**Background**

Survey teams map sites, corridors and city districts from places with no runway. They need an electric fixed-wing survey drone that takes off and lands vertically, then flies its lines on the wing. A crew of two brings it by car, rigs it, flies several sorties and packs it again.

**Goals**

- Carry a payload of up to 1.5 kg, looking straight down.
- Fly 50 km at 80 km/h on one charge, including both hovers, with a fifth of the charge left.
- Take-off mass 12 kg.
- Rigged, stand within a 3.5 m square pad. Packed, no piece longer than 1.4 m.
- About 40 aircraft a year.

**Constraints**

- The usual camera is 90 × 90 × 70 mm and 0.65 kg, with four M3 threads on a 64 mm square and a 44 mm lens.
- Survive a touchdown at 1 m/s with the thrust cut.
- Carry 2 g in gusts and turns. Batteries and payload must stay in place at 10 g forward.
- Work from −10 to +40 °C and in light rain.
- The crew must be able to stop all motors at the aircraft, and by a radio channel independent of the autopilot. In flight, no single bad contact may stop them.
- The maker is a small aircraft builder. Machining, sheet metal, composites, moulding, casting, printing, finishing and electronics are available in house or from regular suppliers.

**Design reasoning**

**What the flight asks of the airframe**

I size for 14.7 kg, because the parts add up to an estimated 13.8 kg with the 0.65 kg camera and the full payload adds 0.85 kg. That is 144 N in hover and 288 N on the wing at 2 g.

**1. Separate lift and cruise drives**

Tilting motors would save dead weight, but each tilt joint would have to hold a 65 N rotor, and a jammed one can lose the aircraft. A tail-sitter would stand a 3 m wing upright in the wind. I fix four lift rotors and add one pusher. The price is 1.44 kg of idle lift drives in cruise: 4 × (280 g motor + 48 g rotor + 32 g controller).

The rotors are 558 mm across, on an 870 mm square. Over each boom the front disc ends 23 mm ahead of the wing's leading edge and the rear one starts 30 mm behind its trailing edge, so the wing doesn't block their flow.

| Drive | Needed | Available |
|---|---|---|
| Lift rotor | 36 N, about 0.94 N·m | 65 N; 0.9 N·m rated, 1.7 peak |
| Pusher | about 14 N at a glide ratio of 10 | 45 N standing, about 32 N at 80 km/h (1200 W × 0.6 / 22.2 m/s) |
| Aileron | 0.14 N·m | 0.33 N·m rated |
| Ruddervator | 0.17 N·m | 0.30 N·m rated |

The surface torques put the full 300 Pa of air pressure at 80 km/h on the whole surface. In 2 g turns at 100 km/h they rise to 0.22 and 0.27 N·m (× 1.25²), still within the ratings. Hover torque scales with thrust from the peak. At full payload it is slightly over the continuous rating. That stays open: heating in hovers of a minute or two at +40 °C has to be tested, and if it is too high, the lift motors must grow.

**2. A 3 m wing that comes apart**

The wing has about 0.67 m², so 80 km/h needs a lift coefficient of 144 / (302 × 0.67) = 0.71. A one-piece wing would break the 1.4 m packing limit. The inner wings slide on a 20 × 16 mm carbon cross tube, and the outer panels plug into its ends with 5/8 inch 7075 joiners. An outer panel with its joiner is 1.18 m long from corner to corner.

At 2 g the outer panel lifts 83 N at 430 mm from its joint. That is 36 N·m on the joiner's 342 mm³, or 104 MPa. At the root the cross tube sees 72 N·m on 464 mm³, or 155 MPa.

**3. Two booms, tied by the tail**

Booms carry the lift motors and the tail together. An inverted V closes the frame between them and needs two moving surfaces, where twin fins with a tailplane need three. Each boom is 30 × 1 mm 6061 tube. A rear rotor at full thrust gives 65 × 480 = 31 N·m at the spar hole. There 502 mm³ remains, so 62 MPa before the concentration at the hole's edge, with no help from the wing's sleeve.

**4. An inner wing that resists twist**

The round cross tube can't hold a boom in pitch. A dowel 97 mm behind it does, with 31 / 0.097 = 320 N. Between root and boom, printed nylon alone would be soft. I bond 0.3 mm aluminium skins above and below, over two nylon webs. In shear such a sheet equals about 13 mm of nylon (0.3 × 26 / 0.6 GPa).

**5. Printed shells**

Laminated shells would be lighter. But pod, wing and tail have some thirty different shells, and 40 aircraft a year don't repay that many moulds. I sinter them in PA12, mostly with skins of 1.1 to 1.6 mm, and let carbon tubes take the bending. Shells are split to fit the printer's build box. Loose powder leaves through open ends and holes that later drain water.

Nylon shrinks about 2 mm along a 700 mm spar in 30 K (700 × 0.0001 × 30), and carbon hardly at all. Each outer and tail spar is therefore bonded at one short seat and slides elsewhere, with 4 mm of end room. The cross tube is captive, with 4 mm at each end.

**6. Short legs and a folding pusher**

The pusher reaches 42 mm below the ground plane. A fixed propeller would need legs some 80 mm longer for a modest clearance. I use a folding one, whose springs lay the blades aft when it stops. It may run only in the air, or on a trestle.

The front legs are 8 mm glass-fibre rods sliding 20 mm against coil springs. The rear legs are 10 mm rods that bend. Touchdown at 1 m/s brings about 10 J. The two springs store 6.9 J and the rear rods must take the rest.

**7. Two packs and a stop loop**

Two 12-cell, 8 Ah packs hold 710 Wh. All motors at their peak draw about 148 A, or 74 A a pack if they share evenly. That is only 6 A under its 80 A fuse, so the sharing has to be measured, and the peak limited if it is uneven. Hover takes about 40 A, which either pack can supply.

A closed loop through a plug in the right wing tip and an independent termination receiver keeps a switch in the motors' return conducting. Pulling the plug stops all motors. On its way to a button on the hatch, a hand would pass between the front rotors, whose discs are only 312 mm apart (870 − 558); at the tip it stays almost 0.8 m from the nearest disc. It is a plug because a press of about 14 N on a button there would tip the aircraft (144 N × 0.13 m / 1.33 m). A level pull outward would take 87 N (144 N × 0.13 m / 0.214 m), and the plug parts at 20 N or less. Its leads cross two wing joints on spare pins. In flight the autopilot bridges the plug and its leads, and the receiver has two relays side by side. The receiver can still cut the motors. But if a hung autopilot holds the bridge after touchdown, the plug does nothing: the bridge needs a release of its own. There is no parachute. Flights over city districts need one, fired by the receiver, and are missed without it: the pod has no free bay for it yet, and its mass, still to be worked out, adds to the 14.7 kg.

**8. Leads that part with the joints**

Power and signals cross each wing root in two mixed D-sub plugs. Six-pin plugs in the boom joints, panel joints and hatch mate as the pieces are pushed home. Lift controllers sit in the booms on aluminium sleds, which pass 9 W each into the tube.

**Making**

- Shells, covers, plug holders and leg glands: sintered PA12. All but the plug and socket holders are painted, the pod's main shells after filling and sanding; aerofoil panels of the outer wing are printed span upright, so each layer is a wing section.
- Booms: sawn 6061 tube, drilled in one jig so that pin holes and cable ports line up.
- Motor mounts, saddles and caps: milled 6061. Couplings, sleds, leg collars and spinner: turned, with milling or drilling where needed.
- Firewall, trays, horns, rotor plates and wing skins: laser-cut aluminium; the upper skins are then rolled.
- Hinge wires: 2 mm stainless, pointed to find their bushes.
- Joiners: sawn 7075 tube, anodised. Leg springs: coiled steel wire. Seals: laser-cut foam.
- Boards: FR4, with soldered M5 terminals on the power board.
- Bought: motors, propellers, controllers, servos, packs, camera, radios, carbon tubes, glass-fibre rods, plugs, bushes and screws.

**Assembly and service**

1. Set the inserts, fit legs and root sockets, bond the nose to the pod centre and screw on the tail cone with its motor.
2. Through the rear lid, lower the cruise controller, power board and avionics deck. Fit battery tray and camera.
3. Bond skins and front booms to the inner wings, then fit drives and looms.
4. Build the tail on its rear booms, and the outer panels on their spars. Bond hinge bushes with their wire in place.
5. Slide in the cross tube. Add inner wings, tail, then outer panels, over a trestle and with the packs out.
6. Test directions, link loss and termination without propellers. Fit propellers, then packs, and check the balance. The stop plug goes in last.

Boards lift out through the lid. The camera comes down with its door.

**Check against the brief**

| Target | Verdict |
|---|---|
| Payload 1.5 kg | Lift met: 260 N of thrust for 144 N; motor heating to be tested |
| 50 km at 80 km/h, a fifth left | To be tested. At a glide ratio of 10 and 60% drive efficiency: 333 Wh, plus about 90 Wh for 3 min of hover, of 710 Wh |
| Take-off mass 12 kg | Missed: an estimated 13.8 kg with the camera, 14.7 kg at full payload, both without the parachute. Question to the buyer: is that acceptable, or are moulds for laminated shells worth their cost? Their saving has to be worked out |
| 3.5 m pad | Met: 3.0 × 1.66 m, rotors parked along the booms |
| Packed length 1.4 m | Met: 1.18 m |
| 40 a year | Not shown: no shell moulds to pay for, but the printing and bonding hours per aircraft have to be worked out |
| City districts | Missed: flights over them need the parachute, whose bay and mass are still to be worked out |
| Camera interface | Met: four M3 holes on a 64 mm square, a 45 mm hole for the 44 mm lens, a 104 mm opening for the 90 mm body |
| Touchdown at 1 m/s | To be tested by drops |
| 2 g | To be tested. Tube stresses are modest, but joints need proof-loading, and at 80 km/h 2 g takes a lift coefficient of 1.42, about where such a wing stalls. The autopilot must fly 2 g turns at 100 km/h, where 0.91 is enough (1.42 × 0.8²), and sink in them to hold that speed: at a glide ratio of 10 they take about 1330 W (28.8 N × 27.8 m/s / 0.6), but the pusher draws at most 1200 W (27 A × 44.4 V). Tests must show how much height they cost |
| 10 g forward | To be tested. Each pack puts 170 N on a nylon finger: 31 MPa if it bears at the tip. The payload puts 147 N on the door's four M3 screws |
| −10 to +40 °C | Spar room met: 2.1 of 4 mm. Electronics to be tested, and the wing skins' bonds, where nylon shrinks 0.6 mm more than aluminium (265 mm × 0.000077 × 30) |
| Light rain | To be tested: battery hatch and rear lid have seals, but the camera door has none, and the belly inlets, the motors and, with its plug out, the stop socket are open. The door must get a seal, and the inlets a baffle under the power board |
| Stopping the motors | Provided by the receiver, and by the tip plug unless a hung autopilot holds its bridge, which needs a release of its own; each relay and the bridge are tried before flight. Missed for a bad contact: none in the loop stops all motors in flight, but one in a lift motor's own supply or signal line stops that motor, and the hover has no spare. Each contact between the boards and a lift motor must be doubled or soldered; the larger plugs this takes, and their room in roots and booms, have to be worked out. One bad contact in a single feed could stop the autopilot, so it is fed through two cables, each with plugs of its own. Both end at the carrier board, where the autopilot still sits on a single plug, whose supply and motor commands need doubled contacts too; the contacts of that plug and of the cables are still to be tested one by one |

The mass is the main price of printed shells. The ailerons also keep about 0.4° of play, estimated from their bushes and linkage. If tests at 100 km/h show flutter, they need balance weights.

**What keeps this drone on the ground**

The parachute with its bay, the doubled or soldered contacts of the lift motors and autopilot, the bridge's own release, the camera door's seal and the inlets' baffle are still to be worked out. None is in the model that follows, and all hold up its release. Lighter shells aren't in it either; they await the buyer's answer on the missed mass, and so does the release.

design.py (build123d, millimetres) builds the pieces and their assembly, and ends with product, the parts list, where each made piece names the folder of its shop programs. Its other words: bodies: what moves as one, the first standing still; joins: how the copies of a body hold; joints: a tree, each at 0 in the pose drawn; stops: copies that meet at the end of a range; loops: pins that close a linkage; springs: their two ends; cables: drawn only; order: each copy with the way it comes from, and how far; show: about six seconds of the product at work; yearly: how many are made in a year; spec: the ratings, loads, sizes and flows of such a product; drives: what moves each axis; tools: tool points with their payload; balances: it walks, flies, swims or balances. Part 1 of 5:

FILE: design.py
"""Twin-boom electric VTOL survey drone: four lift rotors, a pusher, ailerons and an inverted-V tail.

The airframe is drawn about its datum: the middle of the four rotors, at the height of the boom axes.
x runs toward the left wing, y aft, z up. Handed pieces are drawn for the left side.
The finished aircraft stands level on its four sprung legs, as it hovers.
"""
import math
from bisect import bisect
from functools import cache

from build123d import *


SKIN, INNER_SKIN, TAIL_SKIN, POD_SKIN, RIB, END_RIB = 1.1, 1.3, 1.3, 1.6, 1.2, 2
SEAM, PLAY, SLIDE, MOUTH = 0.5, 0.2, 0.4, 0.8  # round a cover; in a bonded socket; in a sliding one, and its lead-in
PEG_D, POD_PEG_D, PEG_L = 5, 7, 5  # pegs that locate one shell on the next
# The nose's pegs stand in slots that point to the pod's axis, so the two prints may differ in size: the pair in the flanks sets height
# and roll, and the one in the keel centres the nose. The joint's filled epoxy fills the slots' ends
POD_PEG_FLOAT, POD_PEG_MOUTH = 1, 0.5  # a slot is so much longer than wide; its lead-in
POD_PEG_ROOT_D, POD_PEG_BOSS_D = 10, 11  # the bosses behind a peg and round a slot
# Nylon grows 2 mm along a wing panel in 30 K and carbon doesn't, so each spar, joiner and boom is bonded at one short seat and slides in the rest.
GLUE_PORT, GLUE_GROOVE = 2.5, 0.5  # the glue is injected there, into a groove round the tube
END_FLOAT = 4  # room at each sliding end of a spar, for the nylon to shrink from 20 to -20 C and for the scatter of the prints
ESCAPE_D = 6  # ways out for loose powder, which then serve as drains

# Pod: y, half width, bottom, top, height of the widest line
POD = [(-477, 5, -58, -48, -53), (-473, 14, -66, -37, -53), (-462, 28, -76, -23, -53), (-425, 50, -89, -4, -52),
       (-375, 67, -98, 9, -51), (-280, 87, -108, 23, -49), (-185, 97, -114, 29, -47), (-85, 100, -117, 31, -45),
       (10, 92, -116, 25, -48), (105, 75, -110, 10, -53), (200, 52, -100, -11, -57), (294, 29, -89, -31, -60)]
POD_FULLNESS, NOSE_Y, NOSE_SOLID, COWL_Y = 2.3, POD[0][0], 8, POD[-1][0]
POD_JOINTS = (-185, 190)  # the nose is bonded and the tail cone screwed on; set by the printer's room
FRAME_T, FRAME_DEPTH = 3, 9  # ring frames
LEG_FRAME_T, LEG_FRAME_TOP, LEG_SHELF = 5, -58, (28, 3)  # the bulkhead between the front legs, and its shelves to the flanks
LEG_TIE_TOP, LEG_WINDOW = -38, (56, 34, 14, -77)  # its tie between the struts' heads; its window: width, height, radius, z
GEAR_BEAM_TOP, GEAR_FRAME_TOP, BULKHEAD_T, BULKHEAD_WAY = -84, -35, 4, 58  # frame and bulkhead over the rear legs' saddle
CABLE_EYE_Y, CABLE_EYE_D, CONE_LOCK_DEPTH = (-320, -215), 8, 7.5

# Wing: x, leading edge, trailing edge, height of the chord's middle, thickness in %, incidence
WING = [(150, -172, 127, -10, 11.5, 1.5), (300, -152, 125, -10, 11.8, 1.5), (435, -133, 126, -10, 12, 1.5),
        (800, -76, 153, -5, 11.5, 1.5), (1020, -33, 173, -2, 11.2, 1.2), (1200, 15, 189, 1, 11, 1),
        (1330, 61, 203, 5, 10.5, 0.8), (1400, 93, 212, 10, 10, 0.6), (1450, 127, 220, 15, 10, 0.5),
        (1485, 166, 228, 20, 10, 0.5), (1500, 212, 234, 23, 12, 0.5)]
# Root fairing: place round the section (-1 lower trailing edge, 0 nose, 1 upper), and how far aft and up it flares on the pod
FLARE = [(-1, 52, -15), (-0.8, 22, -26), (-0.55, 0, -32), (-0.25, -56, -32), (0, -90, -20), (0.25, -62, 2), (0.55, -5, 9), (0.8, 16, 9), (1, 52, -15)]
CAMBER, EDGE_T = 3.5, 1  # % of the chord; the trailing edge's thickness
ROOT_X, TIP_X = WING[0][0], WING[-1][0]
BREAK_X = 500  # the outer panel plugs on here
WING_JOINTS = (790, 1165)  # the first is bonded and screwed, the tip is screwed on; set by the printer's room
TIP_SOLID_X, TIP_ESCAPE_X = 1440, (1245, 1320, 1425)
# The stop plug is pulled outward from the right wing tip, clear of the rotors. Its lead runs ahead of the outer spar
PULL_AT, PULL_SOCKET, PULL_PIN, PULL_GRIP, LEAD_SHARE = (1462, 155, 18.2), (8, 14), (3.5, 12), (9, 28), 0.18

# Spars and transport joints
SPAR_Y, SPAR_D, SPAR_BORE, SPAR_L = -45, 20, 16, 2 * (BREAK_X - END_FLOAT)
JOINER_D, JOINER_WALL, JOINER_L = 15.875, 3.175, 300
OUTER_SPAR_D, OUTER_SPAR_BORE, OUTER_SPAR_L = 14, 10, 700
OUTER_SPAR_AT, OUTER_SPAR_SWEEP, OUTER_SPAR_RISE = (512, -24, 0), 7, 0.5
SPAR_SEAT = 42  # the panel's root block, the only place where joiner and outer spar are bonded
DOWEL_D, DOWEL_L, DOWEL_BUSH = 6, 30, (10, 6.03, 10)  # the root's dowel takes the boom's pitching moment into a bush in the pod
ROOT_DOWEL, BREAK_DOWEL = (ROOT_X, 52, -5), (BREAK_X, 50, -4)
LOCKS = {4: ((22, 16, 10), 13, 8, 8.5), 3: ((14, 10, 6), 8.5, 5, 6)}  # by thread: tongue; the screw's place, its seat, its hole's depth
LOCK_BUSH = {4: (6, 3, 9), 3: (5, 2, 9)}  # body, its length, flange: the screw draws this steel bush onto its insert, and no nylon is clamped
BUSH_FLANGE, BUSH_PLAY = 0.8, 0.2
BUSH_FLOAT = 1  # a seat is so much wider than its bush, which is bonded in filled epoxy where its waxed screw or dowel puts it
ROOT_LOCK, BREAK_LOCK = Pos(ROOT_X, -142, -4), Pos(BREAK_X, -84, -2) * Rot(180, 0, 0)
TIP_LOCK_SHARE, MIDDLE_LOCK_SHARE = 0.44, 0.47
ROOT_PLUG_Y, ROOT_PLUG_Z = (-95, 2), -1
DSUB_FLANGE, DSUB_BODY, DSUB_CUTOUT, DSUB_SCREWS = (39.1, 12.5, 1), (27.5, 10.7, 10), (28.8, 11.4), 33.3  # D-sub shell A, IEC 60807
DSUB_SHELL, DSUB_GAP = 6, 6.7  # mated D-subs stand 6.35 to 7.1 apart, and float on their screws
MPX, WING_PLUG_AT = (10, 18, 8), (BREAK_X, 12, -1)  # six-pin MPX plug
MPX_FLANGE, MPX_FLANGE_SINK, MPX_SCREWS = (1.5, 32, 10), 3.5, 25  # the panel's socket has a screw flange
# Two aluminium skins, bonded flush with toughened acrylic, and two webs make the inner wing a torsion box that holds the boom in pitch.
SKIN_T, SKIN_BED, SKIN_X, SKIN_GAP, SKIN_LEDGE = 0.3, 0.9, (152, 417), 0.2, 1.5  # sheet; nylon under it; its ends; round it; beyond that
UPPER_SKIN_AT, UPPER_SKIN_TURN = (283, -104, 14.4), (7.7, 0.7, 4.5)  # a point of its front edge; its slope, droop and sweep
UPPER_SKIN_ARCS = ((320, 65), (750, 95))  # radius and length, from the front
LOWER_SKIN_Z, LOWER_SKIN_TILT, LOWER_SKIN_Y = -15, 0.75, (-112, 54)
WEB_Y, WEB_T, ROOT_RIB, WEB_HOLE_D, WEB_HOLE_X = (LOWER_SKIN_Y[0], ROOT_DOWEL[1]), 2, 5, 7, (190, 245, 305, 375)
# Hand holes under the inner wing, where the root plugs' pigtails meet the booms' looms
INNER_RIBS, BAY_X, BAY_Y = (215, 275, 335), 375, (-83, 2)
BAY_COVER, BAY_OPENING, BAY_SCREWS, BAY_COVER_T = (62, 58, 6), (52, 38, 5), 48, 1.6
COMPASS_AT, COMPASS_TILT = (684, -47, -10.4), -1.2  # one more in the left outer panel holds the second receiver, 250 from any motor's leads
XT60, BAY_PLUG_X = (16, 15.5, 8.1), -7

# Booms
BOOM_X, BOOM_D, BOOM_WALL = 435, 30, 1
BOOM_NOSE_Y, BOOM_SPLIT_Y, BOOM_END_Y = -392, 250, 835
BOOM_BORE = BOOM_D - 2 * BOOM_WALL
BOOM_PORT_Y, BOOM_PORT_D = (-88, 4), 21  # ways that pass an XT60; the sleeve's own are 3 smaller, so that no cable touches metal
# Pins in jig-reamed holes place and clock each boom in the wing and in the tail, and the rear motor on its boom
PIN_D, PIN_L, PIN_HOLE, PIN_TIP, PIN_BOSS = 3, 6, 3.03, 13.5, 8
WING_PIN_Y, TAIL_PIN_Y, SADDLE_PIN_Y, BOOM_GLUE = 48, 760, 17, (28, 68)
SLEEVE = [(-172, 16.2), (-150, 17), (165, 17), (186, 16.4)]  # y, radius of the wing's sleeve round the boom
GUSSET = [(70, 22, 5, -6), (100, 40, 5.5, -9), (124, 56, 5, -11), (140, 38, 7, -9), (160, 23, 9, -5),
          (182, 13, 9, 0)]  # y, half width, half height, z
NOSE_BLEND = [(-170, 13, 9, 0), (-156, 19, 10, -2), (-143, 27, 9, -4), (-133, 40, 6, -6), (-126, 30, 5, -6)]  # the same, at the leading edge
COUPLING_Y, COUPLING_L, COUPLING_D, COUPLING_END_D, COUPLING_WAIST = 215, 90, 41, 34, (18, 38, 72)
COUPLING_BORE, COUPLING_SEAT, SHOULDER_L = 30.1, 30.2, 2  # for the tail boom; for the bonded front boom; the shoulder between them
# A half-round cut frees the slit collar. Its bolt closes the play with 0.8 kN, and gives 2.5 kN at 2 N m
BOLT_Y, SLIT_Y, SLIT_W, CROSS_SLIT_W = 274, 256, 3.2, 2
GUARD_D, GUARD_BORE = 8.4, 5  # the bolt's sleeve among the leads
KEY_SCREW_Y, KEY_HOLE = 228, 3.1  # the screw that clocks coupling and sockets
HOLDER_PLUG_Z, HOLDER_SPINE, HOLDER_SCREW_Y, MPX_FLOAT, MPX_LEDGE = 4.6, (10, 68, -8), 312, 0.3, 1.8  # two MPX pairs at each coupling
# A lift controller lies on an aluminium sled, which is screwed to the boom and sheds its 9 W into it
ESC, ESC_OFFSET, SLED_L, SLED_FLOOR, SLED_Y, SLED_TAPS = (22, 60, 11), 10, 80, -5, (-337, 362), (-32, -18)

# Lift drives
ROTOR_Y, FRONT_SEAT, REAR_SEAT = 435, -3, 21
MOTOR_D, MOTOR_H, MOTOR_PCD = 62, 32, 35
LEAD_R, LEAD_SLOT = 17, 11  # where the phase leads leave the motor's base
HUB_D, HUB_H, HUB_SCREWS, PILOT_D, PLATE_T = 28, 8, 18, 4, 2.28
BLADE = [(10, 20, 3, 32), (30, 26, 13, 20), (60, 35, 19, 12), (100, 41, 15.5, 9), (160, 38, 10.5, 8), (220, 31, 7.5, 8),
         (262, 23, 6.5, 8), (279, 10, 6, 10)]  # radius, chord, pitch angle, thickness in %
DISH_D, DISH_BOTTOM, STEM_W, STEM_Y, MOUNT_ROUND, MOUNT_BLEND = 64, -17, 34, (34, 88), 10, 10
MOUNT_SLOT_Y, MOUNT_SLOT_Z, MOUNT_WAY_Z, MOUNT_WAY_D, SEAT_WEB = 27, -14.5, -9, 9, 4.5
LEAD_D, BUSH, DRAIN_D, DRAIN_Y = 11, (11.4, 8.6, 8), 3, 406
CLAMP_W, CLAMP_L, CLAMP_GAP, CLAMP_SCREWS, SADDLE_ROUND = 52, 48, 0.5, (40, 30), 2
CAP_DEPTH, CAP_ROUND, CAP_SEAT = 18.5, 10, -7
VENT_D, HEAD_WELL_D = 16, 7.6

# Cruise drive
THRUST_Z, FIREWALL_Y, PUSHER_Y, PUSHER_ANGLE = -60, 240, 304, 42
CRUISE_D, CRUISE_L, CRUISE_PCD, CRUISE_LEAD_R, SHAFT_D, SHAFT_L = 50, 50, 30, 15, 6, 12
FIREWALL, FIREWALL_R, FIREWALL_SCREWS = (76, 46, 3.04), 16, (65, 18)
PUSHER_HUB_D, PUSHER_HUB_H = 24, 10
# The legs are shorter than the pusher's radius, so it is a folding one, as on aircraft that land on their belly. Its blades are drawn
# as they fly, flung open; as it stops, the springs on their pins fold them aft, 70 over the ground at any angle. It runs only in the air.
YOKE_W, YOKE_R, FOLD_R, FOLD_ANGLE, FOLD_PIN_D, BLADE_ROOT = 14, 29, 22, 75, 3, (8, 14, 7)  # a 44 mm yoke for 8 mm roots
DRIVE_PIN_D, DRIVE_PIN_L, DRIVE_PINS = 2.5, 4, 15
PUSHER_BLADE = [(32, 12, 32, 45), (41, 20, 36, 24), (55, 25, 36, 14), (95, 30, 23, 10), (135, 25, 16.5, 9), (165, 16, 13.5, 9), (178, 6, 12.5, 12)]
SPINNER_D, SPINNER_L, SPINNER_BAND, SPINNER_TIP = 34, 32, 9, 6
SPINNER_NECK, SPINNER_THREAD, SPINNER_DRILL, SPANNER_HOLE = (20, 3), 14, (5, 18), (3, 6, 6)

# Tail
TAIL_LE, TAIL_CHORD, TAIL_THICK, TAIL_SLOPE, APEX_R = 746, 195, 11.5, 34.5, 128
TAIL_RUN = (BOOM_X - APEX_R * math.sin(math.radians(TAIL_SLOPE))) / math.cos(math.radians(TAIL_SLOPE))
TAIL_JOINT, TAIL_LOCK_Y = 410, 116  # each panel is screwed to the apex; set by the printer's room
TAIL_SPAR_D, TAIL_SPAR_BORE, TAIL_SPAR_L, TAIL_SPAR_AT = 10, 8, 415, (18, 58)
BULLET = [(738, 16.2), (748, 17), (865, 17), (905, 14), (930, 8.5), (943, 4.5)]  # y, radius of the boom's end
LAMP_D, LAMP_L = 6, 12

# Control surfaces and servos
AILERON_X, AILERON_HINGE, AILERON_THROW = (800, 1155), 0.75, 20
RUDDER_AT, RUDDER_L, RUDDER_THROW = (72, 136), 330, 25
WIRE_D, WIRE_PLAY, EYE_X, EYE_W, EYE_D, END_GAP, COVE_GAP = 2, 0.8, (26, 185), 4, 6.6, 1, 0.8
# The wire runs in bushes on both sides of each hinge. They float dry in their seats until its pointed end has lined them up,
# and are then bonded through a port each. Weak threadlock holds the wire in its outer bush, and both its ends have room for the nylon
# to shrink. With the reamed links an aileron has 0.4 degrees of play.
HINGE_BUSH, HINGE_BUSH_SEAT, HINGE_PORT, WIRE_POINT, WIRE_FLOAT = (3.5, 2.03, 4), 3.9, 2, 0.5, 2
SERVO, SERVO_OFFSET, LUG_Y, LUG_X = (30, 30, 10), -8, (-27, 11), -15  # 10 mm wing servo, about its shaft
SPLINE_L, ARM_X, ARM_T, ARM_W, ARM_R, HORN_R, HORN_T = 6, 1, 2.5, 7, 16, 18, 2.28
HORN_X, ROD_RUN, CLEVIS_L, ROD_L = 110, 56, 18, 36
COVER_Y, RUDDER_COVER_X, AILERON_COVER_X = (-34, 22), (-49, 0), (-42, 10)

# Hatches: a plane (y, z, tilt) and a plan (width, length, corner radius) about that point
HATCH_AT, HATCH_PLAN = (-262, -9, 5.7), (140, 326, 14)
HATCH_OPENING, HATCH_SEAL_END = [(34, -153), (60, -82), (60, 122)], 153  # the seal takes in the screw and the plug behind the opening
SEAL_T, SEAL_ROOM, SEAL_BAND = 3, 2, (0.7, 3.7)  # soft closed-cell foam, 15 kPa, squeezed by a third
HATCH_PLUG_Y, HATCH_PLUG_TILT = 146, -4  # behind the battery plugs; it lies along the arc on which the hatch swings
LATCH_Y, FINGER_WELL, FINGER_WELL_Y, FINGER_HOOK = 132, (18, 26, 5), 126, (9, 19)  # the screw lies in a finger well, undercut so far and so high
LID_AT, LID_OPENING, LID_RIM, LID_SCREWS = (81, -7, -10.5), [(46, -80), (46, 38), (35, 80)], (7, 12), 174  # boards and deck go straight through it
DOOR_Y, DOOR_Z, DOOR_L, DOOR_OPENING, DOOR_SCREWS = -62, -103, 132, 104, (70, 118)
CAMERA, CAMERA_SCREWS, LENS_D, WINDOW_D, WINDOW_Z = (90, 90, 70), 64, 44, 50, -114.5

# Equipment
PACK, PACK_Y, TRAY_Z, TRAY_T = (57, 180, 74), -248, -84, 1.52
TRAY = [(22, -410), (51, -345), (58, -310), (58, -158), (16, -158), (16, -145)]
TRAY_SCREWS = [(-22, -351), (22, -351), (-9, -151), (9, -151)]
STOP_X, STOP, PACK_PLAY = 30, (18, 6, 18), 1.5
STRAP_Y, STRAP_W, STRAP_T = (-292, -204), 20, 1
XT90, XT90_AT = (21, 20, 10.5), (30, -142, -3.5)
FUSE_BODY, FUSE_STRIP, FUSE_HOLES, RING = (16, 12, 8), (41, 12, 0.8), 30, (10, 1.2, 6.5, 16)  # MIDI fuse, M5 ring terminals
TERMINAL, CONE_WASHER = (12, 12, 8), (11, 5.3, 1.2)  # soldered M5 terminals, on which fuses and rings are bolted at 2.2 N m
FUSE_AT, MINUS_AT, MINUS_TURN = (22, -33), (10, -47.5), 50  # on the power board, for the left pack
POWER_BOARD, POWER_AT, POWER_HOLES, PCB_T = (88, 110), (0, 61, -92), [(26, -49), (-26, -49), (36, 49), (-36, 49)], 1.6
SPACER_L, DAMPER_L = 30, 13
DECK, DECK_Z = [(44, 6), (44, 117)], POWER_AT[2] + PCB_T + SPACER_L + DAMPER_L
AUTOPILOT, AUTOPILOT_SCREWS, AUTOPILOT_PLUG = (38, 38, 22), 30, (12, 4.6, 3)  # Hirose DF12, 3 mm from board to board
CARRIER, CARRIER_Y, CARRIER_HOLES, CARRIER_LIFT, STANDOFF_D = (54, 100), 66, (45, 91), 8, 4.2
VENT_X, VENT_Y, VENT_SLOT = (-16, -6, 6, 16), 62, (5, 26, 2.4)
RADIO, RADIO_AT, ANTENNA_D, ANTENNA_H = (14, 56, 22), (36, 66), 36, 12
ANTENNA_Y, ANTENNA_Z = -388, -6
CRUISE_ESC, CRUISE_ESC_AT, CRUISE_ESC_SCREWS = (46, 30, 13), (0, 141, -92), 56
STOP_UNIT, STOP_UNIT_AT, STOP_CELL, STOP_CELL_AT = (30, 22, 10), (-19, -367), (32, 22, 14), (18, -367)
AIR_SENSOR, AIR_SENSOR_AT = (24, 18, 10), (0, -395)
PROBE_D, PROBE_L, PROBE_OUT, HOSE_D, STATIC_Y, STATIC_X = 6, 45, 3, 2.8, -392, 52

# Legs: glass-fibre rods whose four feet lie in one plane with the hover's horizon. In a landing at 1 m/s with the thrust cut, a front
# foot takes 310 to 360 N and a rear one 230 to 310, whether they slide or grip; the rods see 370 MPa at most, and 510 at 1.5 m/s.
FRONT_LEG_D, FRONT_LEG_L, FRONT_FOOT, FRONT_SPLAY, FOOT_WALL = 8, 176, Vector(123, -140, -190), 30, 2
# A front leg is a strut: its rod slides, greased, in a gland at the skin and in the head of its housing, against a coil spring
STRUT_BORE, STRUT_WALL, STRUT_HEAD, STRUT_STROKE = 16.4, 2.5, 8, 20
GLAND_SEAT, GLAND_FLANGE, GLAND_T, GLAND_SPIGOT, GLAND_SCREWS = 111, (36, 20, 9), 3, 5, 27  # its seat, from the foot
SPRING_WIRE, SPRING_D, SPRING_COILS, SPRING_L, SPRING_FREE = 2.2, 15.5, 8, 48, 51.5  # 12.7 N/mm, 44 N fitted
# The collar is bonded on the rod; its sleeve meets the head before the spring is solid
COLLAR_D, COLLAR_T, COLLAR_SLEEVE_D, COLLAR_BORE, COLLAR_CHAMFER = 15, 3, 10.6, 8.1, 0.3
COLLAR_AT, COLLAR_L = GLAND_SEAT + GLAND_SPIGOT, COLLAR_T + SPRING_L - STRUT_STROKE
STRUT_SEAT = COLLAR_AT + COLLAR_T + SPRING_L
# A rear leg trails so flat behind the wing that it bends on any ground
REAR_FOOT_AT, REAR_LEG_TOP, REAR_LEG_D, REAR_GRIP, SOCKET_WALL = (145, 275), Vector(7, 146, -113), 10, 45, 5
GEAR_AT, GEAR_SCREWS = (150, -100, 6), (44, 58)  # the seat of their saddle: y, z, tilt
GEAR_BODY = [((62, 72, 12), 0), ((62, 72, 12), 7), ((30, 40, 10), 20)]  # plan, depth
HEIGHT = FRONT_LEG_D / 2 + FOOT_WALL - FRONT_FOOT.Z  # the datum over the ground
REAR_FOOT = Vector(*REAR_FOOT_AT, REAR_LEG_D / 2 + FOOT_WALL - HEIGHT)
REAR_LEG_L = round((REAR_FOOT - REAR_LEG_TOP).length)

LOW, HIGH = (Align.CENTER, Align.CENTER, Align.MIN), (Align.CENTER, Align.CENTER, Align.MAX)
CUT, KEEP = Mode.SUBTRACT, Mode.INTERSECT
SIDES = (1, -1)


# ---------------------------------------------------------------- lines and lofts

def between(rows, at):
    """A table's sizes at a station, on curves that pass through its rows and never overshoot them."""
    k = min(max(bisect([row[0] for row in rows], at) - 1, 0), len(rows) - 2)
    step = rows[k + 1][0] - rows[k][0]
    t = (at - rows[k][0]) / step

    def slope(j, i):
        p, q = ((rows[n + 1][i] - rows[n][i]) / (rows[n + 1][0] - rows[n][0]) for n in (max(j - 1, 0), min(j, len(rows) - 2)))
        return 2 * p * q / (p + q) if p * q > 0 else 0

    return [(1 - t) ** 2 * ((1 + 2 * t) * rows[k][i] + t * step * slope(k, i))
            + t ** 2 * ((3 - 2 * t) * rows[k + 1][i] + (t - 1) * step * slope(k + 1, i)) for i in range(1, len(rows[0]))]


def spread(a, b, count):
    return [a + (b - a) * k / (count - 1) for k in range(count)]


def corners(width, length):
    return [(sx * width / 2, sy * length / 2) for sx in SIDES for sy in SIDES]


def bolt_circle(d):
    return corners(d / math.sqrt(2), d / math.sqrt(2))


def block(x, y, z, at=Location()):
    """A box between two values on each axis."""
    (x0, x1), (y0, y1), (z0, z1) = sorted(x), sorted(y), sorted(z)
    return Solid.make_box(x1 - x0, y1 - y0, z1 - z0, Plane((x0, y0, z0))).moved(at)


def bar(start, way, d, length, at=Location()):
    """A round bar from a point along a direction."""
    return Solid.make_cylinder(d / 2, length, Plane(start, z_dir=way)).moved(at)


def prism(plan, z0, z1, at=Location(), grow=0):
    """A rounded rectangle (width, length, corner radius) between two heights."""
    with BuildPart() as p:
        with BuildSketch(Plane.XY.offset(z0)):
            RectangleRounded(plan[0] + 2 * grow, plan[1] + 2 * grow, plan[2] + grow)
        extrude(amount=z1 - z0)
    return p.part.solid().moved(at)


def place(at, point):
    """A point of a local frame, in the frame that this stands in."""
    return (at * Pos(point)).position


def facing(point, way):
    return Plane(point, z_dir=way).location


def half_thickness(s, chord, thick):
    """NACA four-digit thickness at the share s of the chord, with a blunt trailing edge."""
    edge = min(EDGE_T, chord / 20)
    return thick / 20 * chord * (0.2969 * s ** 0.5 - 0.126 * s - 0.3516 * s ** 2 + 0.2843 * s ** 3 - 0.1036 * s ** 4) + edge / 2 * s


def mean_line(s, chord, camber):
    return camber / 100 * chord * (s * (0.8 - s) / 0.16 if s < 0.4 else (0.2 + 0.8 * s - s * s) / 0.36)


def foil_points(plane, chord, thick, camber, wall=0):
    """An aerofoil with its nose at the plane's origin, by the place round it; with a wall, the room inside it."""
    first, last = 1.5 * wall / chord, 1
    while wall and half_thickness(last, chord, thick) < wall + 0.6:
        last -= 0.0005
    points = {}
    for k in range(-9, 10):
        s = first + (last - first) * (k / 9) ** 2
        half = half_thickness(s, chord, thick)
        rise = (half_thickness(s + 0.001, chord, thick) - half) / (0.001 * chord)
        height = mean_line(s, chord, camber) + math.copysign(half - wall * math.hypot(1, rise), k) * bool(k)
        points[k / 9 * math.sqrt(last)] = plane.from_local_coords((chord * s, height))
    return points


def foil_wire(points):
    return Wire([Edge.make_spline(points, parameters=list(range(len(points)))), Edge.make_line(points[-1], points[0])])


def foil(*sizes):
    return foil_wire(list(foil_points(*sizes).values()))


def wing_station(x):
    """The plane, chord and thickness of the wing's section at x."""
    nose, tail, z, thick, incidence = between(WING, x)
    a = math.radians(incidence)
    return Plane((x, nose, z + (tail - nose) / 2 * math.tan(a)), (0, math.cos(a), -math.sin(a)), (1, 0, 0)), tail - nose, thick


def wing_section(x, wall=0):
    return foil(*wing_station(x), CAMBER, wall)


def wing_point(x, s):
    """The point of the wing's mean line at the share s of the chord, and half the thickness there."""
    plane, chord, thick = wing_station(x)
    return plane.from_local_coords((chord * s, mean_line(s, chord, CAMBER))), half_thickness(s, chord, thick)


@cache
def wing_body(x0, x1, wall=0):
    if x1 > WING_JOINTS[1]:  # the sections crowd toward the tip
        stations = [x0 + (x1 - x0) * math.sin(a) / math.sin(1.4) for a in spread(0, 1.4, 14)]
    else:
        stations = spread(x0, x1, 4)
    return Solid.make_loft([wing_section(x, wall) for x in stations])


def pod_section(y, wall=0):
    here, fore, aft = (between(POD, y + step) for step in (0, -0.5, 0.5))
    half, low, top = (here[i] + way * wall * math.hypot(1, aft[i] - fore[i]) for i, way in enumerate((-1, 1, -1)))
    mid = here[3]
    power = 2 + (POD_FULLNESS - 2) * min(1, (COWL_Y - y) / 60)  # round at the motor

    def point(a):
        across, up = math.sin(a), -math.cos(a)
        r = (abs(across) ** power + abs(up) ** power) ** (-1 / power)
        return Vector(half * r * across, y, mid + r * up * (top - mid if up > 0 else mid - low))

    return Wire([Edge.make_spline([point(k * math.pi / 10) for k in range(20)], periodic=True, parameters=list(range(21)))])


@cache
def pod_body(wall=0):
    y0, y1 = (NOSE_Y + NOSE_SOLID, COWL_Y + 1) if wall else (NOSE_Y, COWL_Y)
    return Solid.make_loft([pod_section(y0 + (y1 - y0) * t ** 1.8, wall) for t in spread(0, 1, 24)])


def on_pod(point, wall):
    """The point of the pod's left flank that lies abreast of this one."""
    half, low, top, mid = between(POD, point.Y)
    share = abs(point.Z - mid) / ((top - mid if point.Z > mid else mid - low) - wall)
    return Vector((half - wall) * (1 - share ** POD_FULLNESS) ** (1 / POD_FULLNESS), point.Y, point.Z)


@cache
def pod_skin(wall=0):
    """The pod with both wing root fairings; with a wall, the room inside them."""
    rails = []
    for round_it, root in foil_points(*wing_station(ROOT_X - (END_RIB + 1) * bool(wall)), CAMBER, wall).items():
        knee, foot = on_pod(root, wall), on_pod(root + Vector(0, *between(FLARE, round_it)), wall)
        rails.append(Edge.make_bezier(root, knee, knee, foot, foot, foot, (15, foot.Y, foot.Z - 8)))
    fairing = Solid.make_loft([foil_wire([rail @ t for rail in rails]) for t in spread(0, 1, 20)])
    return pod_body(wall).fuse(fairing, fairing.mirror(Plane.YZ)).solid()


def pod_slice(y0, y1, wall=0):
    return block((-200, 200), (y0, y1), (-150, 60)) & pod_skin(wall)


def frame_opening(y):
    """The way through a ring frame."""
    return Solid.extrude(Face(pod_section(y, FRAME_DEPTH)).moved(Pos(0, -2 * FRAME_T, 0)), (0, 4 * FRAME_T, 0))


def tail_section(s, wall=0):
    return Face(foil(Plane((s, 0, 0), (0, 1, 0), (1, 0, 0)), TAIL_CHORD, TAIL_THICK, 0, wall))


def tail_body(s0, s1, wall=0):
    return Solid.extrude(tail_section(s0, wall), (s1 - s0, 0, 0)).moved(TAIL)


def about_boom(profile):
    """A body of revolution about the left boom, from (y, radius) pairs."""
    outline = [(BOOM_X, profile[0][0], 0), *((BOOM_X, y, -r) for y, r in profile), (BOOM_X, profile[-1][0], 0)]
    return Solid.revolve(Face(Wire.make_polygon(outline)), 360, Axis((BOOM_X, 0, 0), (0, 1, 0)))


def blades(rows, hand):
    """Two twisted blades along y that blow down; hand 1 turns anticlockwise seen from above."""
    sections = []
    for a in spread(0, 1.35, 13):
        r = rows[0][0] + (rows[-1][0] - rows[0][0]) * (1 - math.cos(2 * a)) / (1 - math.cos(2.7))
        chord, pitch, thick = between(rows, r)
        aft = Vector(math.cos(math.radians(pitch)), 0, -math.sin(math.radians(pitch)))
        sections.append(foil(Plane(Vector(0, r, 0) - aft * (0.45 * chord), aft, (0, -1, 0)), chord, thick, 3))
    blade = Solid.make_loft(sections)
    blade = blade if hand > 0 else blade.mirror(Plane.YZ)
    return [blade, blade.rotate(Axis.Z, 180)]


# ---------------------------------------------------------------- frames that pieces share

# Tail panel: x up the panel from the boom, y aft from the leading edge, -z the outer face
TAIL = Pos(BOOM_X, TAIL_LE, 0) * Rot(0, 180 + TAIL_SLOPE, 0)
APEX_AXIS = Axis((0, 0, place(TAIL, (TAIL_RUN, 0, APEX_R)).Z), (0, 1, 0))
OUTER_SPAR = Pos(OUTER_SPAR_AT) * Rot(0, -OUTER_SPAR_RISE, OUTER_SPAR_SWEEP)

# Hinges: x along the hinge, y aft, -z the servo cover's side
(HINGE_ROOT, HINGE_ROOT_HALF), (HINGE_TIP, HINGE_TIP_HALF) = (wing_point(x, AILERON_HINGE) for x in AILERON_X)
AILERON_L = round((HINGE_TIP - HINGE_ROOT).length)
AILERON = Plane(HINGE_ROOT, HINGE_TIP - HINGE_ROOT, (HINGE_TIP - HINGE_ROOT).cross(HINGE_ROOT - wing_point(AILERON_X[0], 0.5)[0])).location
AILERON_NOSE = (HINGE_ROOT_HALF - 0.5, HINGE_TIP_HALF - 0.5)
RUDDER = TAIL * Pos(*RUDDER_AT, 0)
RUDDER_NOSE = (half_thickness(RUDDER_AT[1] / TAIL_CHORD, TAIL_CHORD, TAIL_THICK) - 0.5,) * 2
AILERON_WIRE = (EYE_X[0] - 8, 356)  # where the hinge wire starts, and its length; its end stands out for pliers, under the tip or the apex
RUDDER_WIRE = (EYE_X[0] - 8, 326)

# Servos: the origin is the shaft's root. A seat is the cover's depth at its two edges.
AILERON_SERVO = AILERON * Pos(HORN_X - ARM_X - ARM_T / 2, -ROD_RUN, 0)
RUDDER_SERVO = RUDDER * Pos(-ARM_X, 0, 0)
AILERON_SEAT, RUDDER_SEAT = (7.2, 10.6), (8.2, 3.7)

HATCH = Pos(0, *HATCH_AT[:2]) * Rot(HATCH_AT[2], 0, 0)
LID = Pos(0, *LID_AT[:2]) * Rot(LID_AT[2], 0, 0)
DOOR = Pos(0, DOOR_Y, DOOR_Z) * Rot(0, 180, 0)
GEAR = Pos(0, *GEAR_AT[:2]) * Rot(GEAR_AT[2], 0, 0) * Rot(0, 180, 0)
LATCH = HATCH * Pos(0, LATCH_Y, 0)
LID_SEAT, DOOR_SEAT, CAMERA_SEAT = 5, 3, 4
POWER_POSTS = [(POWER_AT[0] + x, POWER_AT[1] + y) for x, y in POWER_HOLES]
GEAR_INSERTS = [GEAR * Pos(x, y, 0) for x, y in corners(*GEAR_SCREWS)]

# Inner wing's skins: z = 0 is the outer face. The upper one is rolled about x.
UPPER_SKIN = Pos(UPPER_SKIN_AT) * Rot(0, 0, UPPER_SKIN_TURN[2]) * Rot(0, UPPER_SKIN_TURN[1], 0) * Rot(UPPER_SKIN_TURN[0], 0, 0)
LOWER_SKIN = Pos(0, 0, LOWER_SKIN_Z) * Rot(LOWER_SKIN_TILT, 0, 0)
BAY_SEATS = [LOWER_SKIN * Pos(BAY_X, y, 0) * Rot(180, 0, 0) for y in BAY_Y]
COMPASS_SEAT = Pos(COMPASS_AT) * Rot(0, COMPASS_TILT, 0) * Rot(180, 0, 0)

# Left legs: z runs up the rod from its foot
FRONT_LEG, REAR_LEG = Pos(FRONT_FOOT) * Rot(0, -FRONT_SPLAY, 0) * Rot(0, 0, 90), facing(REAR_FOOT, REAR_LEG_TOP - REAR_FOOT)
GLAND, REAR_SOCKET = FRONT_LEG * Pos(0, 0, GLAND_SEAT), REAR_LEG * Pos(0, 0, REAR_LEG_L)
GLAND_INSERTS = [GLAND * Pos(side * GLAND_SCREWS / 2, 0, 0) * Rot(180, 0, 0) for side in SIDES]
INSERT_L = {2: 4, 3: 4, 4: 6}
CLEAR = {2: 2.4, 3: 3.4, 4: 4.5, 5: 5.3}

# MPX plugs: the plug lies toward x and its socket behind the origin
HATCH_PLUG = HATCH * Pos(0, HATCH_PLUG_Y, 0) * Rot(HATCH_PLUG_TILT, 0, 0) * Plane((0, 0, 0), (0, 0, 1), (0, 1, 0)).location
BOOM_PLUGS = [Pos(0, 0, side * HOLDER_PLUG_Z) * Rot(0, 0, 90) for side in SIDES]


def cone_locks():
    y = POD_JOINTS[1]
    half, _, top, mid = between(POD, y)
    spots = [((side * (half - CONE_LOCK_DEPTH), y, mid), (side, 0, 0)) for side in SIDES] + [((0, y, top - CONE_LOCK_DEPTH), (0, 0, 1))]
    return [Plane(point, (0, 1, 0), outward).location for point, outward in spots]


# Locks: the tongue points to -x, and its screw comes from z
CONE_LOCKS = cone_locks()
MIDDLE_LOCK, TIP_LOCK = (Pos(wing_point(x, share)[0]) * Rot(OUTER_SPAR.orientation) * Rot(180, 0, turn)  # both pockets lie in the outer wing
                         for x, share, turn in zip(WING_JOINTS, (MIDDLE_LOCK_SHARE, TIP_LOCK_SHARE), (180, 0)))
APEX_LOCK = TAIL * Pos(TAIL_JOINT, TAIL_LOCK_Y, 0) * Rot(0, 0, 180)


def pod_pegs(y):
    half, low, _, mid = between(POD, y)
    return [(half - 6, y, mid), (6 - half, y, mid), (0, y, low + 6)]


def pod_peg_slots(y):
    """The slots for the nose's pegs, each pointing to the pod's axis, with their lead-ins."""
    middle = Vector(0, y, between(POD, y)[3])
    with BuildPart() as p:
        with BuildSketch():
            SlotCenterToCenter(POD_PEG_FLOAT, POD_PEG_D + PLAY + 2 * POD_PEG_MOUTH)
        extrude(amount=POD_PEG_MOUTH, taper=45)
        extrude(p.faces().sort_by(Axis.Z)[-1], amount=PEG_L + 0.5 - POD_PEG_MOUTH)
    return [p.part.solid().moved(Plane(point, Vector(point) - middle, (0, 1, 0)).location) for point in pod_pegs(y)]


def socket(start, way, d, length):
    """The bore in which a pin or tube of diameter d slides, with its lead-in."""
    r = (d + SLIDE) / 2
    return [bar(start, way, 2 * r, length), Solid.make_cone(r + MOUTH, r - 0.5, MOUTH + 0.5, Plane(start, z_dir=way))]


def lead_in(start, way, d, size=MOUTH):
    """The chamfer at the mouth of a bore of diameter d."""
    return Solid.make_cone(d / 2 + size + 0.5, d / 2 - 0.5, size + 1, Plane(Vector(start) - Vector(way) * 0.5, z_dir=way))


def glue_seat(at, d, length):
    """A groove round a bore along x, and the port from -z through which it is filled."""
    return [bar((-length / 2, 0, 0), (1, 0, 0), d + 2 * GLUE_GROOVE, length, at), bar((0, 0, 0), (0, 0, -1), GLUE_PORT, 30, at)]


def boom_pin_at(y):
    """A pin under the left boom; its z points down from its tip."""
    return Pos(BOOM_X, y, -PIN_TIP) * Rot(180, 0, 0)


def insert_hole(at, size, depth):
    """The seat of a heat-set insert under the plane z = 0, and room for the screw's tip."""
    return bar((0, 0, 0), (0, 0, -1), size + 1, depth, at)


def screw_well(at, size, head, reach=40):
    """A clearance hole under the plane z = 0, and a well for the head above it."""
    return [bar((0, 0, 1), (0, 0, -1), CLEAR[size], reach, at), bar((0, 0, 0), (0, 0, 1), head, reach, at)]


def bilateral(*solids):
    return [*solids, *(s.mirror(Plane.YZ) for s in solids)]


# ---------------------------------------------------------------- features of the transport joints

def lock_bush_at(lock, size):
    _, inset, seat, _ = LOCKS[size]
    return lock * Pos(-inset, 0, seat)


def bush_well(seat, size):
    """The hole of a flanged bush under the plane z = 0, and the well for its flange and its screw's head."""
    body, length, flange = LOCK_BUSH[size]
    return [bar((0, 0, 1), (0, 0, -1), body + BUSH_FLOAT, length + 2, seat), bar((0, 0, 0), (0, 0, 1), flange + BUSH_FLOAT + PLAY, 45, seat)]


def lock_insert_at(lock, size):
    (_, _, thick), inset, _, _ = LOCKS[size]
    return lock * Pos(-inset, 0, thick / 2)


def lock_boss(lock, size, under=30):
    length, width, _ = LOCKS[size][0]
    return block((-length - 2.5, 5), (-width / 2 - 2.5, width / 2 + 2.5), (-under, 30), lock)


def lock_pocket(lock, size):
    """The bush in the pocket's roof is bonded while the joint is pushed shut, so that its screw pins the tongue there."""
    length, width, thick = LOCKS[size][0]
    return [block((-length - 0.5, 2), (-width / 2 - 0.3, width / 2 + 0.3), (-thick / 2 - 0.5, thick / 2), lock),
            *bush_well(lock_bush_at(lock, size), size)]


def tongue(lock, size):
    length, width, thick = LOCKS[size][0]
    with BuildPart() as p:
        with Locations((2, 0, 0)):
            Box(length + 2, width, thick, align=(Align.MAX, Align.CENTER, Align.CENTER))
        chamfer(p.faces().sort_by(Axis.X)[0].edges(), 1)
        add(insert_hole(lock_insert_at(Location(), size), size, LOCKS[size][3]), mode=CUT)
    return p.part.moved(lock)


def tongue_root(lock, size):
    width = LOCKS[size][0][1]
    return block((-3, 6), (-width / 2 - 4, width / 2 + 4), (-20, 20), lock)


def spar_boss(x0, x1, y, d):
    return block((x0, x1), (y - d / 2 - 2, y + d / 2 + 2), (-40, 40))


def dsub_at(y, way):
    """A D-sub's flange at the wing root: way 1 is the wing's plug, -1 the pod's socket. Its z points to its mate."""
    x = ROOT_X + SEAM + DSUB_FLANGE[2] if way > 0 else ROOT_X + SEAM - DSUB_GAP - DSUB_FLANGE[2]
    return Plane((x, y, ROOT_PLUG_Z), (0, 1, 0), (-way, 0, 0)).location


def dsub_boss(at):
    return block((-21.5, 21.5), (-8.3, 8.3), (-7.5, 9), at)


def dsub_seat(at):
    (flange_x, flange_y, _), (cutout_x, cutout_y) = DSUB_FLANGE, DSUB_CUTOUT
    return [block((-flange_x / 2 - 0.3, flange_x / 2 + 0.3), (-flange_y / 2 - 0.3, flange_y / 2 + 0.3), (0, 10), at),
            block((-cutout_x / 2, cutout_x / 2), (-cutout_y / 2, cutout_y / 2), (-12, 1), at),
            *(bar((side * DSUB_SCREWS / 2, 0, 1), (0, 0, -1), 1.75, 10, at) for side in SIDES)]


def mpx_room(at, x0, x1, grow=PLAY / 2):
    return block((x0, x1), (-MPX[1] / 2 - grow, MPX[1] / 2 + grow), (-MPX[2] / 2 - grow, MPX[2] / 2 + grow), at)


def wing_plug_seat(way):
    return mpx_room(Pos(WING_PLUG_AT), 0, way * (MPX[0] + 2))


def wing_plug_boss(way):
    return mpx_room(Pos(WING_PLUG_AT), 0, way * (MPX[0] - 2), 2)


def panel_socket_screws():
    return [Pos(WING_PLUG_AT) * Pos(-MPX_FLANGE_SINK, side * MPX_SCREWS / 2, 0) * Rot(0, 90, 0) for side in SIDES]


def bay_screws(seat):
    return [seat * Pos(0, side * BAY_SCREWS / 2, BAY_COVER_T) for side in SIDES]


def tapping_hole(at):
    """The pilot hole of a 2.2 mm screw whose head bears on the plane z = 0."""
    return bar((0, 0, 0), (0, 0, -1), 1.75, 8, at)


def bay_frame(seat):
    """What stands round a hand hole inside the wing: its rim, and the bosses of the cover's screws."""
    return [prism(BAY_COVER, -2, 10, seat, SEAM + POD_SKIN), *(bar((0, 0, 0), (0, 0, -1), 6, 9.5, at) for at in bay_screws(seat))]


def bay_hole(seat):
    return [prism(BAY_COVER, 0, 10, seat, SEAM), prism(BAY_OPENING, -2.5, 1, seat), *map(tapping_hole, bay_screws(seat))]


def rib(x, slots, at=Location()):
    """A rib across a wing or tail panel, with slots (y, z, length, height) for cables and loose powder."""
    with BuildPart() as p:
        with BuildSketch(Plane.YZ.offset(x)):
            Rectangle(600, 90)
            for y, z, length, height in slots:
                with Locations((y, z)):
                    SlotOverall(length, height, mode=CUT)
        extrude(amount=RIB / 2, both=True)
    return p.part.moved(at)


def wing_slots(x, shares=(0.13, 0.56)):
    points = [wing_point(x, s) for s in shares]
    return [(point.Y, point.Z, 2.1 * half, 1.05 * half) for point, half in points]


def wing_vent(x, share=0.56):
    """A hole through an end rib."""
    point, half = wing_point(x, share)
    return bar(point - Vector(4, 0, 0), (1, 0, 0), 1.1 * half, 8)


def lead_way(x):
    """A hole through an end rib for the stop plug's lead, between peg and spar."""
    return bar(wing_point(x, LEAD_SHARE)[0] - Vector(4, 0, 0), (1, 0, 0), ESCAPE_D, 8)


def outer_spar_y(x):
    return OUTER_SPAR_AT[1] + (x - OUTER_SPAR_AT[0]) * math.tan(math.radians(OUTER_SPAR_SWEEP))


def outer_spar_bosses(stations):
    return [spar_boss(x - 5, x + 5, outer_spar_y(x), OUTER_SPAR_D + 1) for x in stations]


def outer_spar_bore(play=PLAY):
    return bar((-0.5, 0, 0), (1, 0, 0), OUTER_SPAR_D + play, OUTER_SPAR_L + 0.5 + END_FLOAT, OUTER_SPAR)


def outer_spar_lead_ins(stations, way):
    """Chamfers on the bosses' faces that the spar meets; way 1 where it runs outboard through them."""
    along = [(x - 4 * way - OUTER_SPAR_AT[0]) / math.cos(math.radians(OUTER_SPAR_SWEEP)) for x in stations]
    return [lead_in((s - 1.5 * way, 0, 0), (way, 0, 0), OUTER_SPAR_D + PLAY, 1.2).moved(OUTER_SPAR) for s in along]


def wing_peg(x, way, d, length):
    """A peg parallel to the outer spar that keeps the twist across a bonded joint; way 1 points outboard."""
    return bar((-way, 0, 0), (way, 0, 0), d, length + 1, Pos(wing_point(x, 0.13)[0]) * Rot(OUTER_SPAR.orientation))


# ---------------------------------------------------------------- features of the control surfaces

def hinge_nose(hinge, length, radii, grow, x0, x1):
    """The cone about a hinge that a surface's nose follows, grown by a gap or shrunk by a wall."""
    r0, r1 = (radii[0] + (radii[1] - radii[0]) * x / length + grow for x in (x0, x1))
    plane = Plane((x0, 0, 0), (0, 1, 0), (1, 0, 0))
    return (Solid.make_cylinder(r0, x1 - x0, plane) if r0 == r1 else Solid.make_cone(r0, r1, x1 - x0, plane)).moved(hinge)


def rear_spar(hinge, length, radii):
    return block((-END_GAP - 2, length + END_GAP + 20), (-radii[0] - COVE_GAP - 1.2, 100), (-30, 30), hinge)


def cove(hinge, length, radii):
    """The cut-out for a surface, less the two eyes that carry its wire."""
    with BuildPart() as p:
        add(hinge_nose(hinge, length, radii, COVE_GAP, -END_GAP, length + END_GAP))
        add(block((-END_GAP, length + END_GAP), (-0.6 * radii[1], 100), (-30, 30), hinge))
        for x in EYE_X:
            eye = (x - EYE_W / 2, x + EYE_W / 2)
            add([block(eye, (-12, -2), (-30, 30), hinge), block(eye, (-12, 0), (-EYE_D / 2, EYE_D / 2), hinge),
                 bar((eye[0], 0, 0), (1, 0, 0), EYE_D, EYE_W, hinge)], mode=CUT)
    return p.part


def wire_hole(hinge, wire):
    return bar((wire[0] - WIRE_FLOAT, 0, 0), (1, 0, 0), WIRE_D + WIRE_PLAY, wire[1] + 2 * WIRE_FLOAT, hinge)


def fixed_bushes(length):
    """Where the bushes begin along a hinge: in the two eyes and in the end rib."""
    return [*(x - EYE_W / 2 for x in EYE_X), length + END_GAP]


def moving_bushes(length):
    """The surface's own, each beside a fixed one."""
    return [*(x + EYE_W / 2 + 0.5 for x in EYE_X), length - HINGE_BUSH[2]]

def bush_seats(hinge, starts):
    length = HINGE_BUSH[2]
    return [cut for x in starts for cut in (bar((x, 0, 0), (1, 0, 0), HINGE_BUSH_SEAT, length, hinge),
                                            bar((x + length / 2, 0, 0), (0, 0, -1), HINGE_PORT, 15, hinge))]


def wire_cap(hinge, wire):
    """The boss and the blind hole that keep a hinge wire in."""
    end = sum(wire) + WIRE_FLOAT
    return block((end - 14, end + 2), (-4, 4), (-20, 20), hinge), bar((end, 0, 0), (-1, 0, 0), WIRE_D + 2, 14, hinge)


def control_surface(hinge, length, radii, skin, room, wire, solid):
    """A hollow surface with a round nose, open at both ends so that the powder is blown through; solid takes its horn or the servo's arm."""
    with BuildPart() as hollow:
        add(hinge_nose(hinge, length, radii, -SKIN, 5, length - 7))
        add(block((-1, length + 1), (SKIN, 100), (-30, 30), hinge))
        add(room, mode=KEEP)
        add([solid, *(block((x - 11, x + 8), (-10, 7), (-30, 30), hinge) for x in EYE_X),
             *(block(ends, (-10, 4), (-30, 30), hinge) for ends in ((-2, 6), (length - 8, length + 2)))], mode=CUT)
    with BuildPart() as p:
        add(hinge_nose(hinge, length, radii, 0, 0, length))
        add(block((0, length), (0, 100), (-30, 30), hinge))
        add(skin, mode=KEEP)
        add(hollow.part, mode=CUT)
        add([block((x - EYE_W / 2 - 0.5, x + EYE_W / 2 + 0.5), (-10, EYE_D / 2 + 1), (-30, 30), hinge) for x in EYE_X], mode=CUT)
        for cut in (*bush_seats(hinge, moving_bushes(length)), wire_hole(hinge, wire)):
            add(cut, mode=CUT)
    return p.part


def servo_boss(servo, way, cover_x):
    return block((cover_x[0] - 1.8, cover_x[1] + 1.8 * bool(cover_x[1])), (way * (COVER_Y[0] - 1.8), way * (COVER_Y[1] + 1.8)), (-30, 30), servo)


def cover_plan(servo, way, cover_x, seat, grow):
    """All that lies over a servo cover's sloping seat. way is -1 where the servo lies turned over."""
    (y0, y1), x0 = (way * y for y in COVER_Y), cover_x[0] - grow
    outline = [(x0, y0 - way * grow, -seat[0]), (x0, y1 + way * grow, -seat[1]), (x0, y1 + way * grow, -20), (x0, y0 - way * grow, -20)]
    return Solid.extrude(Face(Wire.make_polygon(outline)), (cover_x[1] - cover_x[0] + 2 * grow, 0, 0)).moved(servo)


def servo_room(servo, way, x0, x1, z0):
    half = SERVO[1] / 2 + PLAY
    return block((x0, x1), (way * (SERVO_OFFSET - half), way * (SERVO_OFFSET + half)), (z0, SERVO[2] / 2 + 0.1), servo)


def servo_bay(servo, way, cover_x, seat):
    """The servo has room to slide back off its arm's spline."""
    lugs = block((LUG_X - 7.2 - SPLINE_L, LUG_X + 6.2), (way * (LUG_Y[0] - 4.2), way * (LUG_Y[1] + 4.2)), (-15, 1), servo)
    return [cover_plan(servo, way, cover_x, seat, 0), servo_room(servo, way, cover_x[0] + 2, max(cover_x[1] - 2, 0.5), -15), lugs,
            *(insert_hole(at * Pos(0, 0, -4.6), 2, 4) for at in servo_screws(servo, way))]


def servo_screws(servo, way):
    return [servo * Pos(LUG_X, way * y, -3.6) * Rot(180, 0, 0) for y in LUG_Y]


def servo_cover(servo, way, cover_x, seat, skin):
    """A flush cover whose two posts clamp the servo's lugs."""
    with BuildPart() as p:
        add(cover_plan(servo, way, cover_x, seat, -SEAM))
        add([bar((0, 0, -2.6), (0, 0, 1), 7.4, 12, at) for at in servo_screws(servo, way)])
        add(skin, mode=KEEP)
        add(servo_room(servo, way, -SERVO[0] - PLAY, 1, -SERVO[2] / 2 - 0.1), mode=CUT)
        add([cut for at in servo_screws(servo, way) for cut in screw_well(at, 2, 4.4, 12)], mode=CUT)
    return p.part


# ---------------------------------------------------------------- pod

def both_halves(half):
    return [*half, *((-x, y) for x, y in reversed(half))]


def outline(half, radius, grow=0):
    """A symmetric plan from the corners of its left half, rounded and grown."""
    with BuildSketch() as s:
        Polygon(*both_halves(half), align=None)
        fillet(s.vertices(), radius)
        if grow:
            offset(amount=grow)
    return s.sketch.face()


def slab(plan, z0, z1, at):
    return Solid.extrude(plan.moved(Pos(0, 0, z0)), (0, 0, z1 - z0)).moved(at)


def hatch_seal_line(grow):
    return outline([*HATCH_OPENING[:-1], (HATCH_OPENING[-1][0], HATCH_SEAL_END)], 6, grow)


def lid_opening(grow=0):
    return outline(LID_OPENING, 6, grow)


def lid_plan(grow=0):
    beside, beyond = LID_RIM
    (x0, y0), (x1, y1), (x2, y2) = LID_OPENING
    return outline([(x0 + beside, y0 - beyond), (x1 + beside, y1 + 1), (x2 + beside - 3, y2 + beyond)], 14, grow)


def hatch_way():
    return slab(outline(HATCH_OPENING, 6), -2.5, 4.5, HATCH)


def hatch_frame():
    return prism(HATCH_PLAN, -2, 60, HATCH, POD_SKIN)


def hatch_tongue(grow=0):
    return block((-11 - grow, 11 + grow), (-HATCH_PLAN[1] / 2 - 4.5 - grow, -HATCH_PLAN[1] / 2 + 1), (8 - 4 * grow, 10.5 + grow / 4), HATCH)


def tray_post(x, y):
    return bar((x, y, TRAY_Z - TRAY_T), (0, 0, -1), 9, 40)


def tray_bearer(y, thick=FRAME_T):
    return block((-110, 110), (y - thick / 2, y + thick / 2), (-130, TRAY_Z - TRAY_T))


def stop_y(way):
    return PACK_Y + way * (PACK[1] / 2 + PACK_PLAY + STOP[1] / 2)


def pack_stops(way):
    """Two fingers through the tray that stop the packs, each with a brace under the tray: way -1 in front, 1 behind."""
    at = Pos(STOP_X, stop_y(way), 0)
    return [tray_bearer(stop_y(way)), *bilateral(block((-STOP[0] / 2, STOP[0] / 2), (-STOP[1] / 2, STOP[1] / 2), (-130, TRAY_Z + STOP[2]), at),
                                                 block((-4, 4), (0, way * 12), (-130, TRAY_Z - TRAY_T), at))]


def cable_eye_at(y):
    half, _, _, mid = between(POD, y)
    return Vector(half - POD_SKIN - CABLE_EYE_D / 2 - 1, y, mid)


STATIC_PORT = Vector(STATIC_X, STATIC_Y, between(POD, STATIC_Y)[3])


def make_pod_nose():
    joint = POD_JOINTS[0]
    with BuildPart() as room:
        add(pod_slice(NOSE_Y, joint - FRAME_T, POD_SKIN))
        add(hatch_frame(), mode=CUT)
        add([tray_bearer(PACK_Y - 10), *pack_stops(-1)], mode=CUT)
        add(bilateral(*(bar(cable_eye_at(y) - (0, 2, 0), (0, 1, 0), CABLE_EYE_D + 5, 4) - bar(cable_eye_at(y) - (0, 3, 0), (0, 1, 0), CABLE_EYE_D, 6)
                        for y in CABLE_EYE_Y), bar(STATIC_PORT, (1, 0, 0), HOSE_D + 4, 20)), mode=CUT)
        add([tray_post(x, y) for x, y in TRAY_SCREWS[:2]], mode=CUT)
        add(bar((0, NOSE_Y, POD[0][4]), (0, 1, 0), PROBE_D + 5, 22), mode=CUT)
    with BuildPart() as p:
        add(pod_slice(NOSE_Y - 1, joint))
        add(room.part, mode=CUT)
        add(frame_opening(joint), mode=CUT)
        add([prism(HATCH_PLAN, 0, 70, HATCH), hatch_way(), hatch_tongue(0.4)], mode=CUT)
        add([insert_hole(Pos(x, y, TRAY_Z - TRAY_T), 3, 6) for x, y in TRAY_SCREWS[:2]], mode=CUT)
        add(bar((0, NOSE_Y - 1, POD[0][4]), (0, 1, 0), PROBE_D + PLAY, 25), mode=CUT)
        add(bilateral(bar(STATIC_PORT, (1, 0, 0), HOSE_D + PLAY, 6), bar(STATIC_PORT, (1, 0, 0), 2, 20)), mode=CUT)  # flush static ports
        add([peg for point in pod_pegs(joint) for peg in (bar(point, (0, 1, 0), POD_PEG_D, PEG_L), bar(point, (0, -1, 0), POD_PEG_ROOT_D, FRAME_T))])
    return p.part
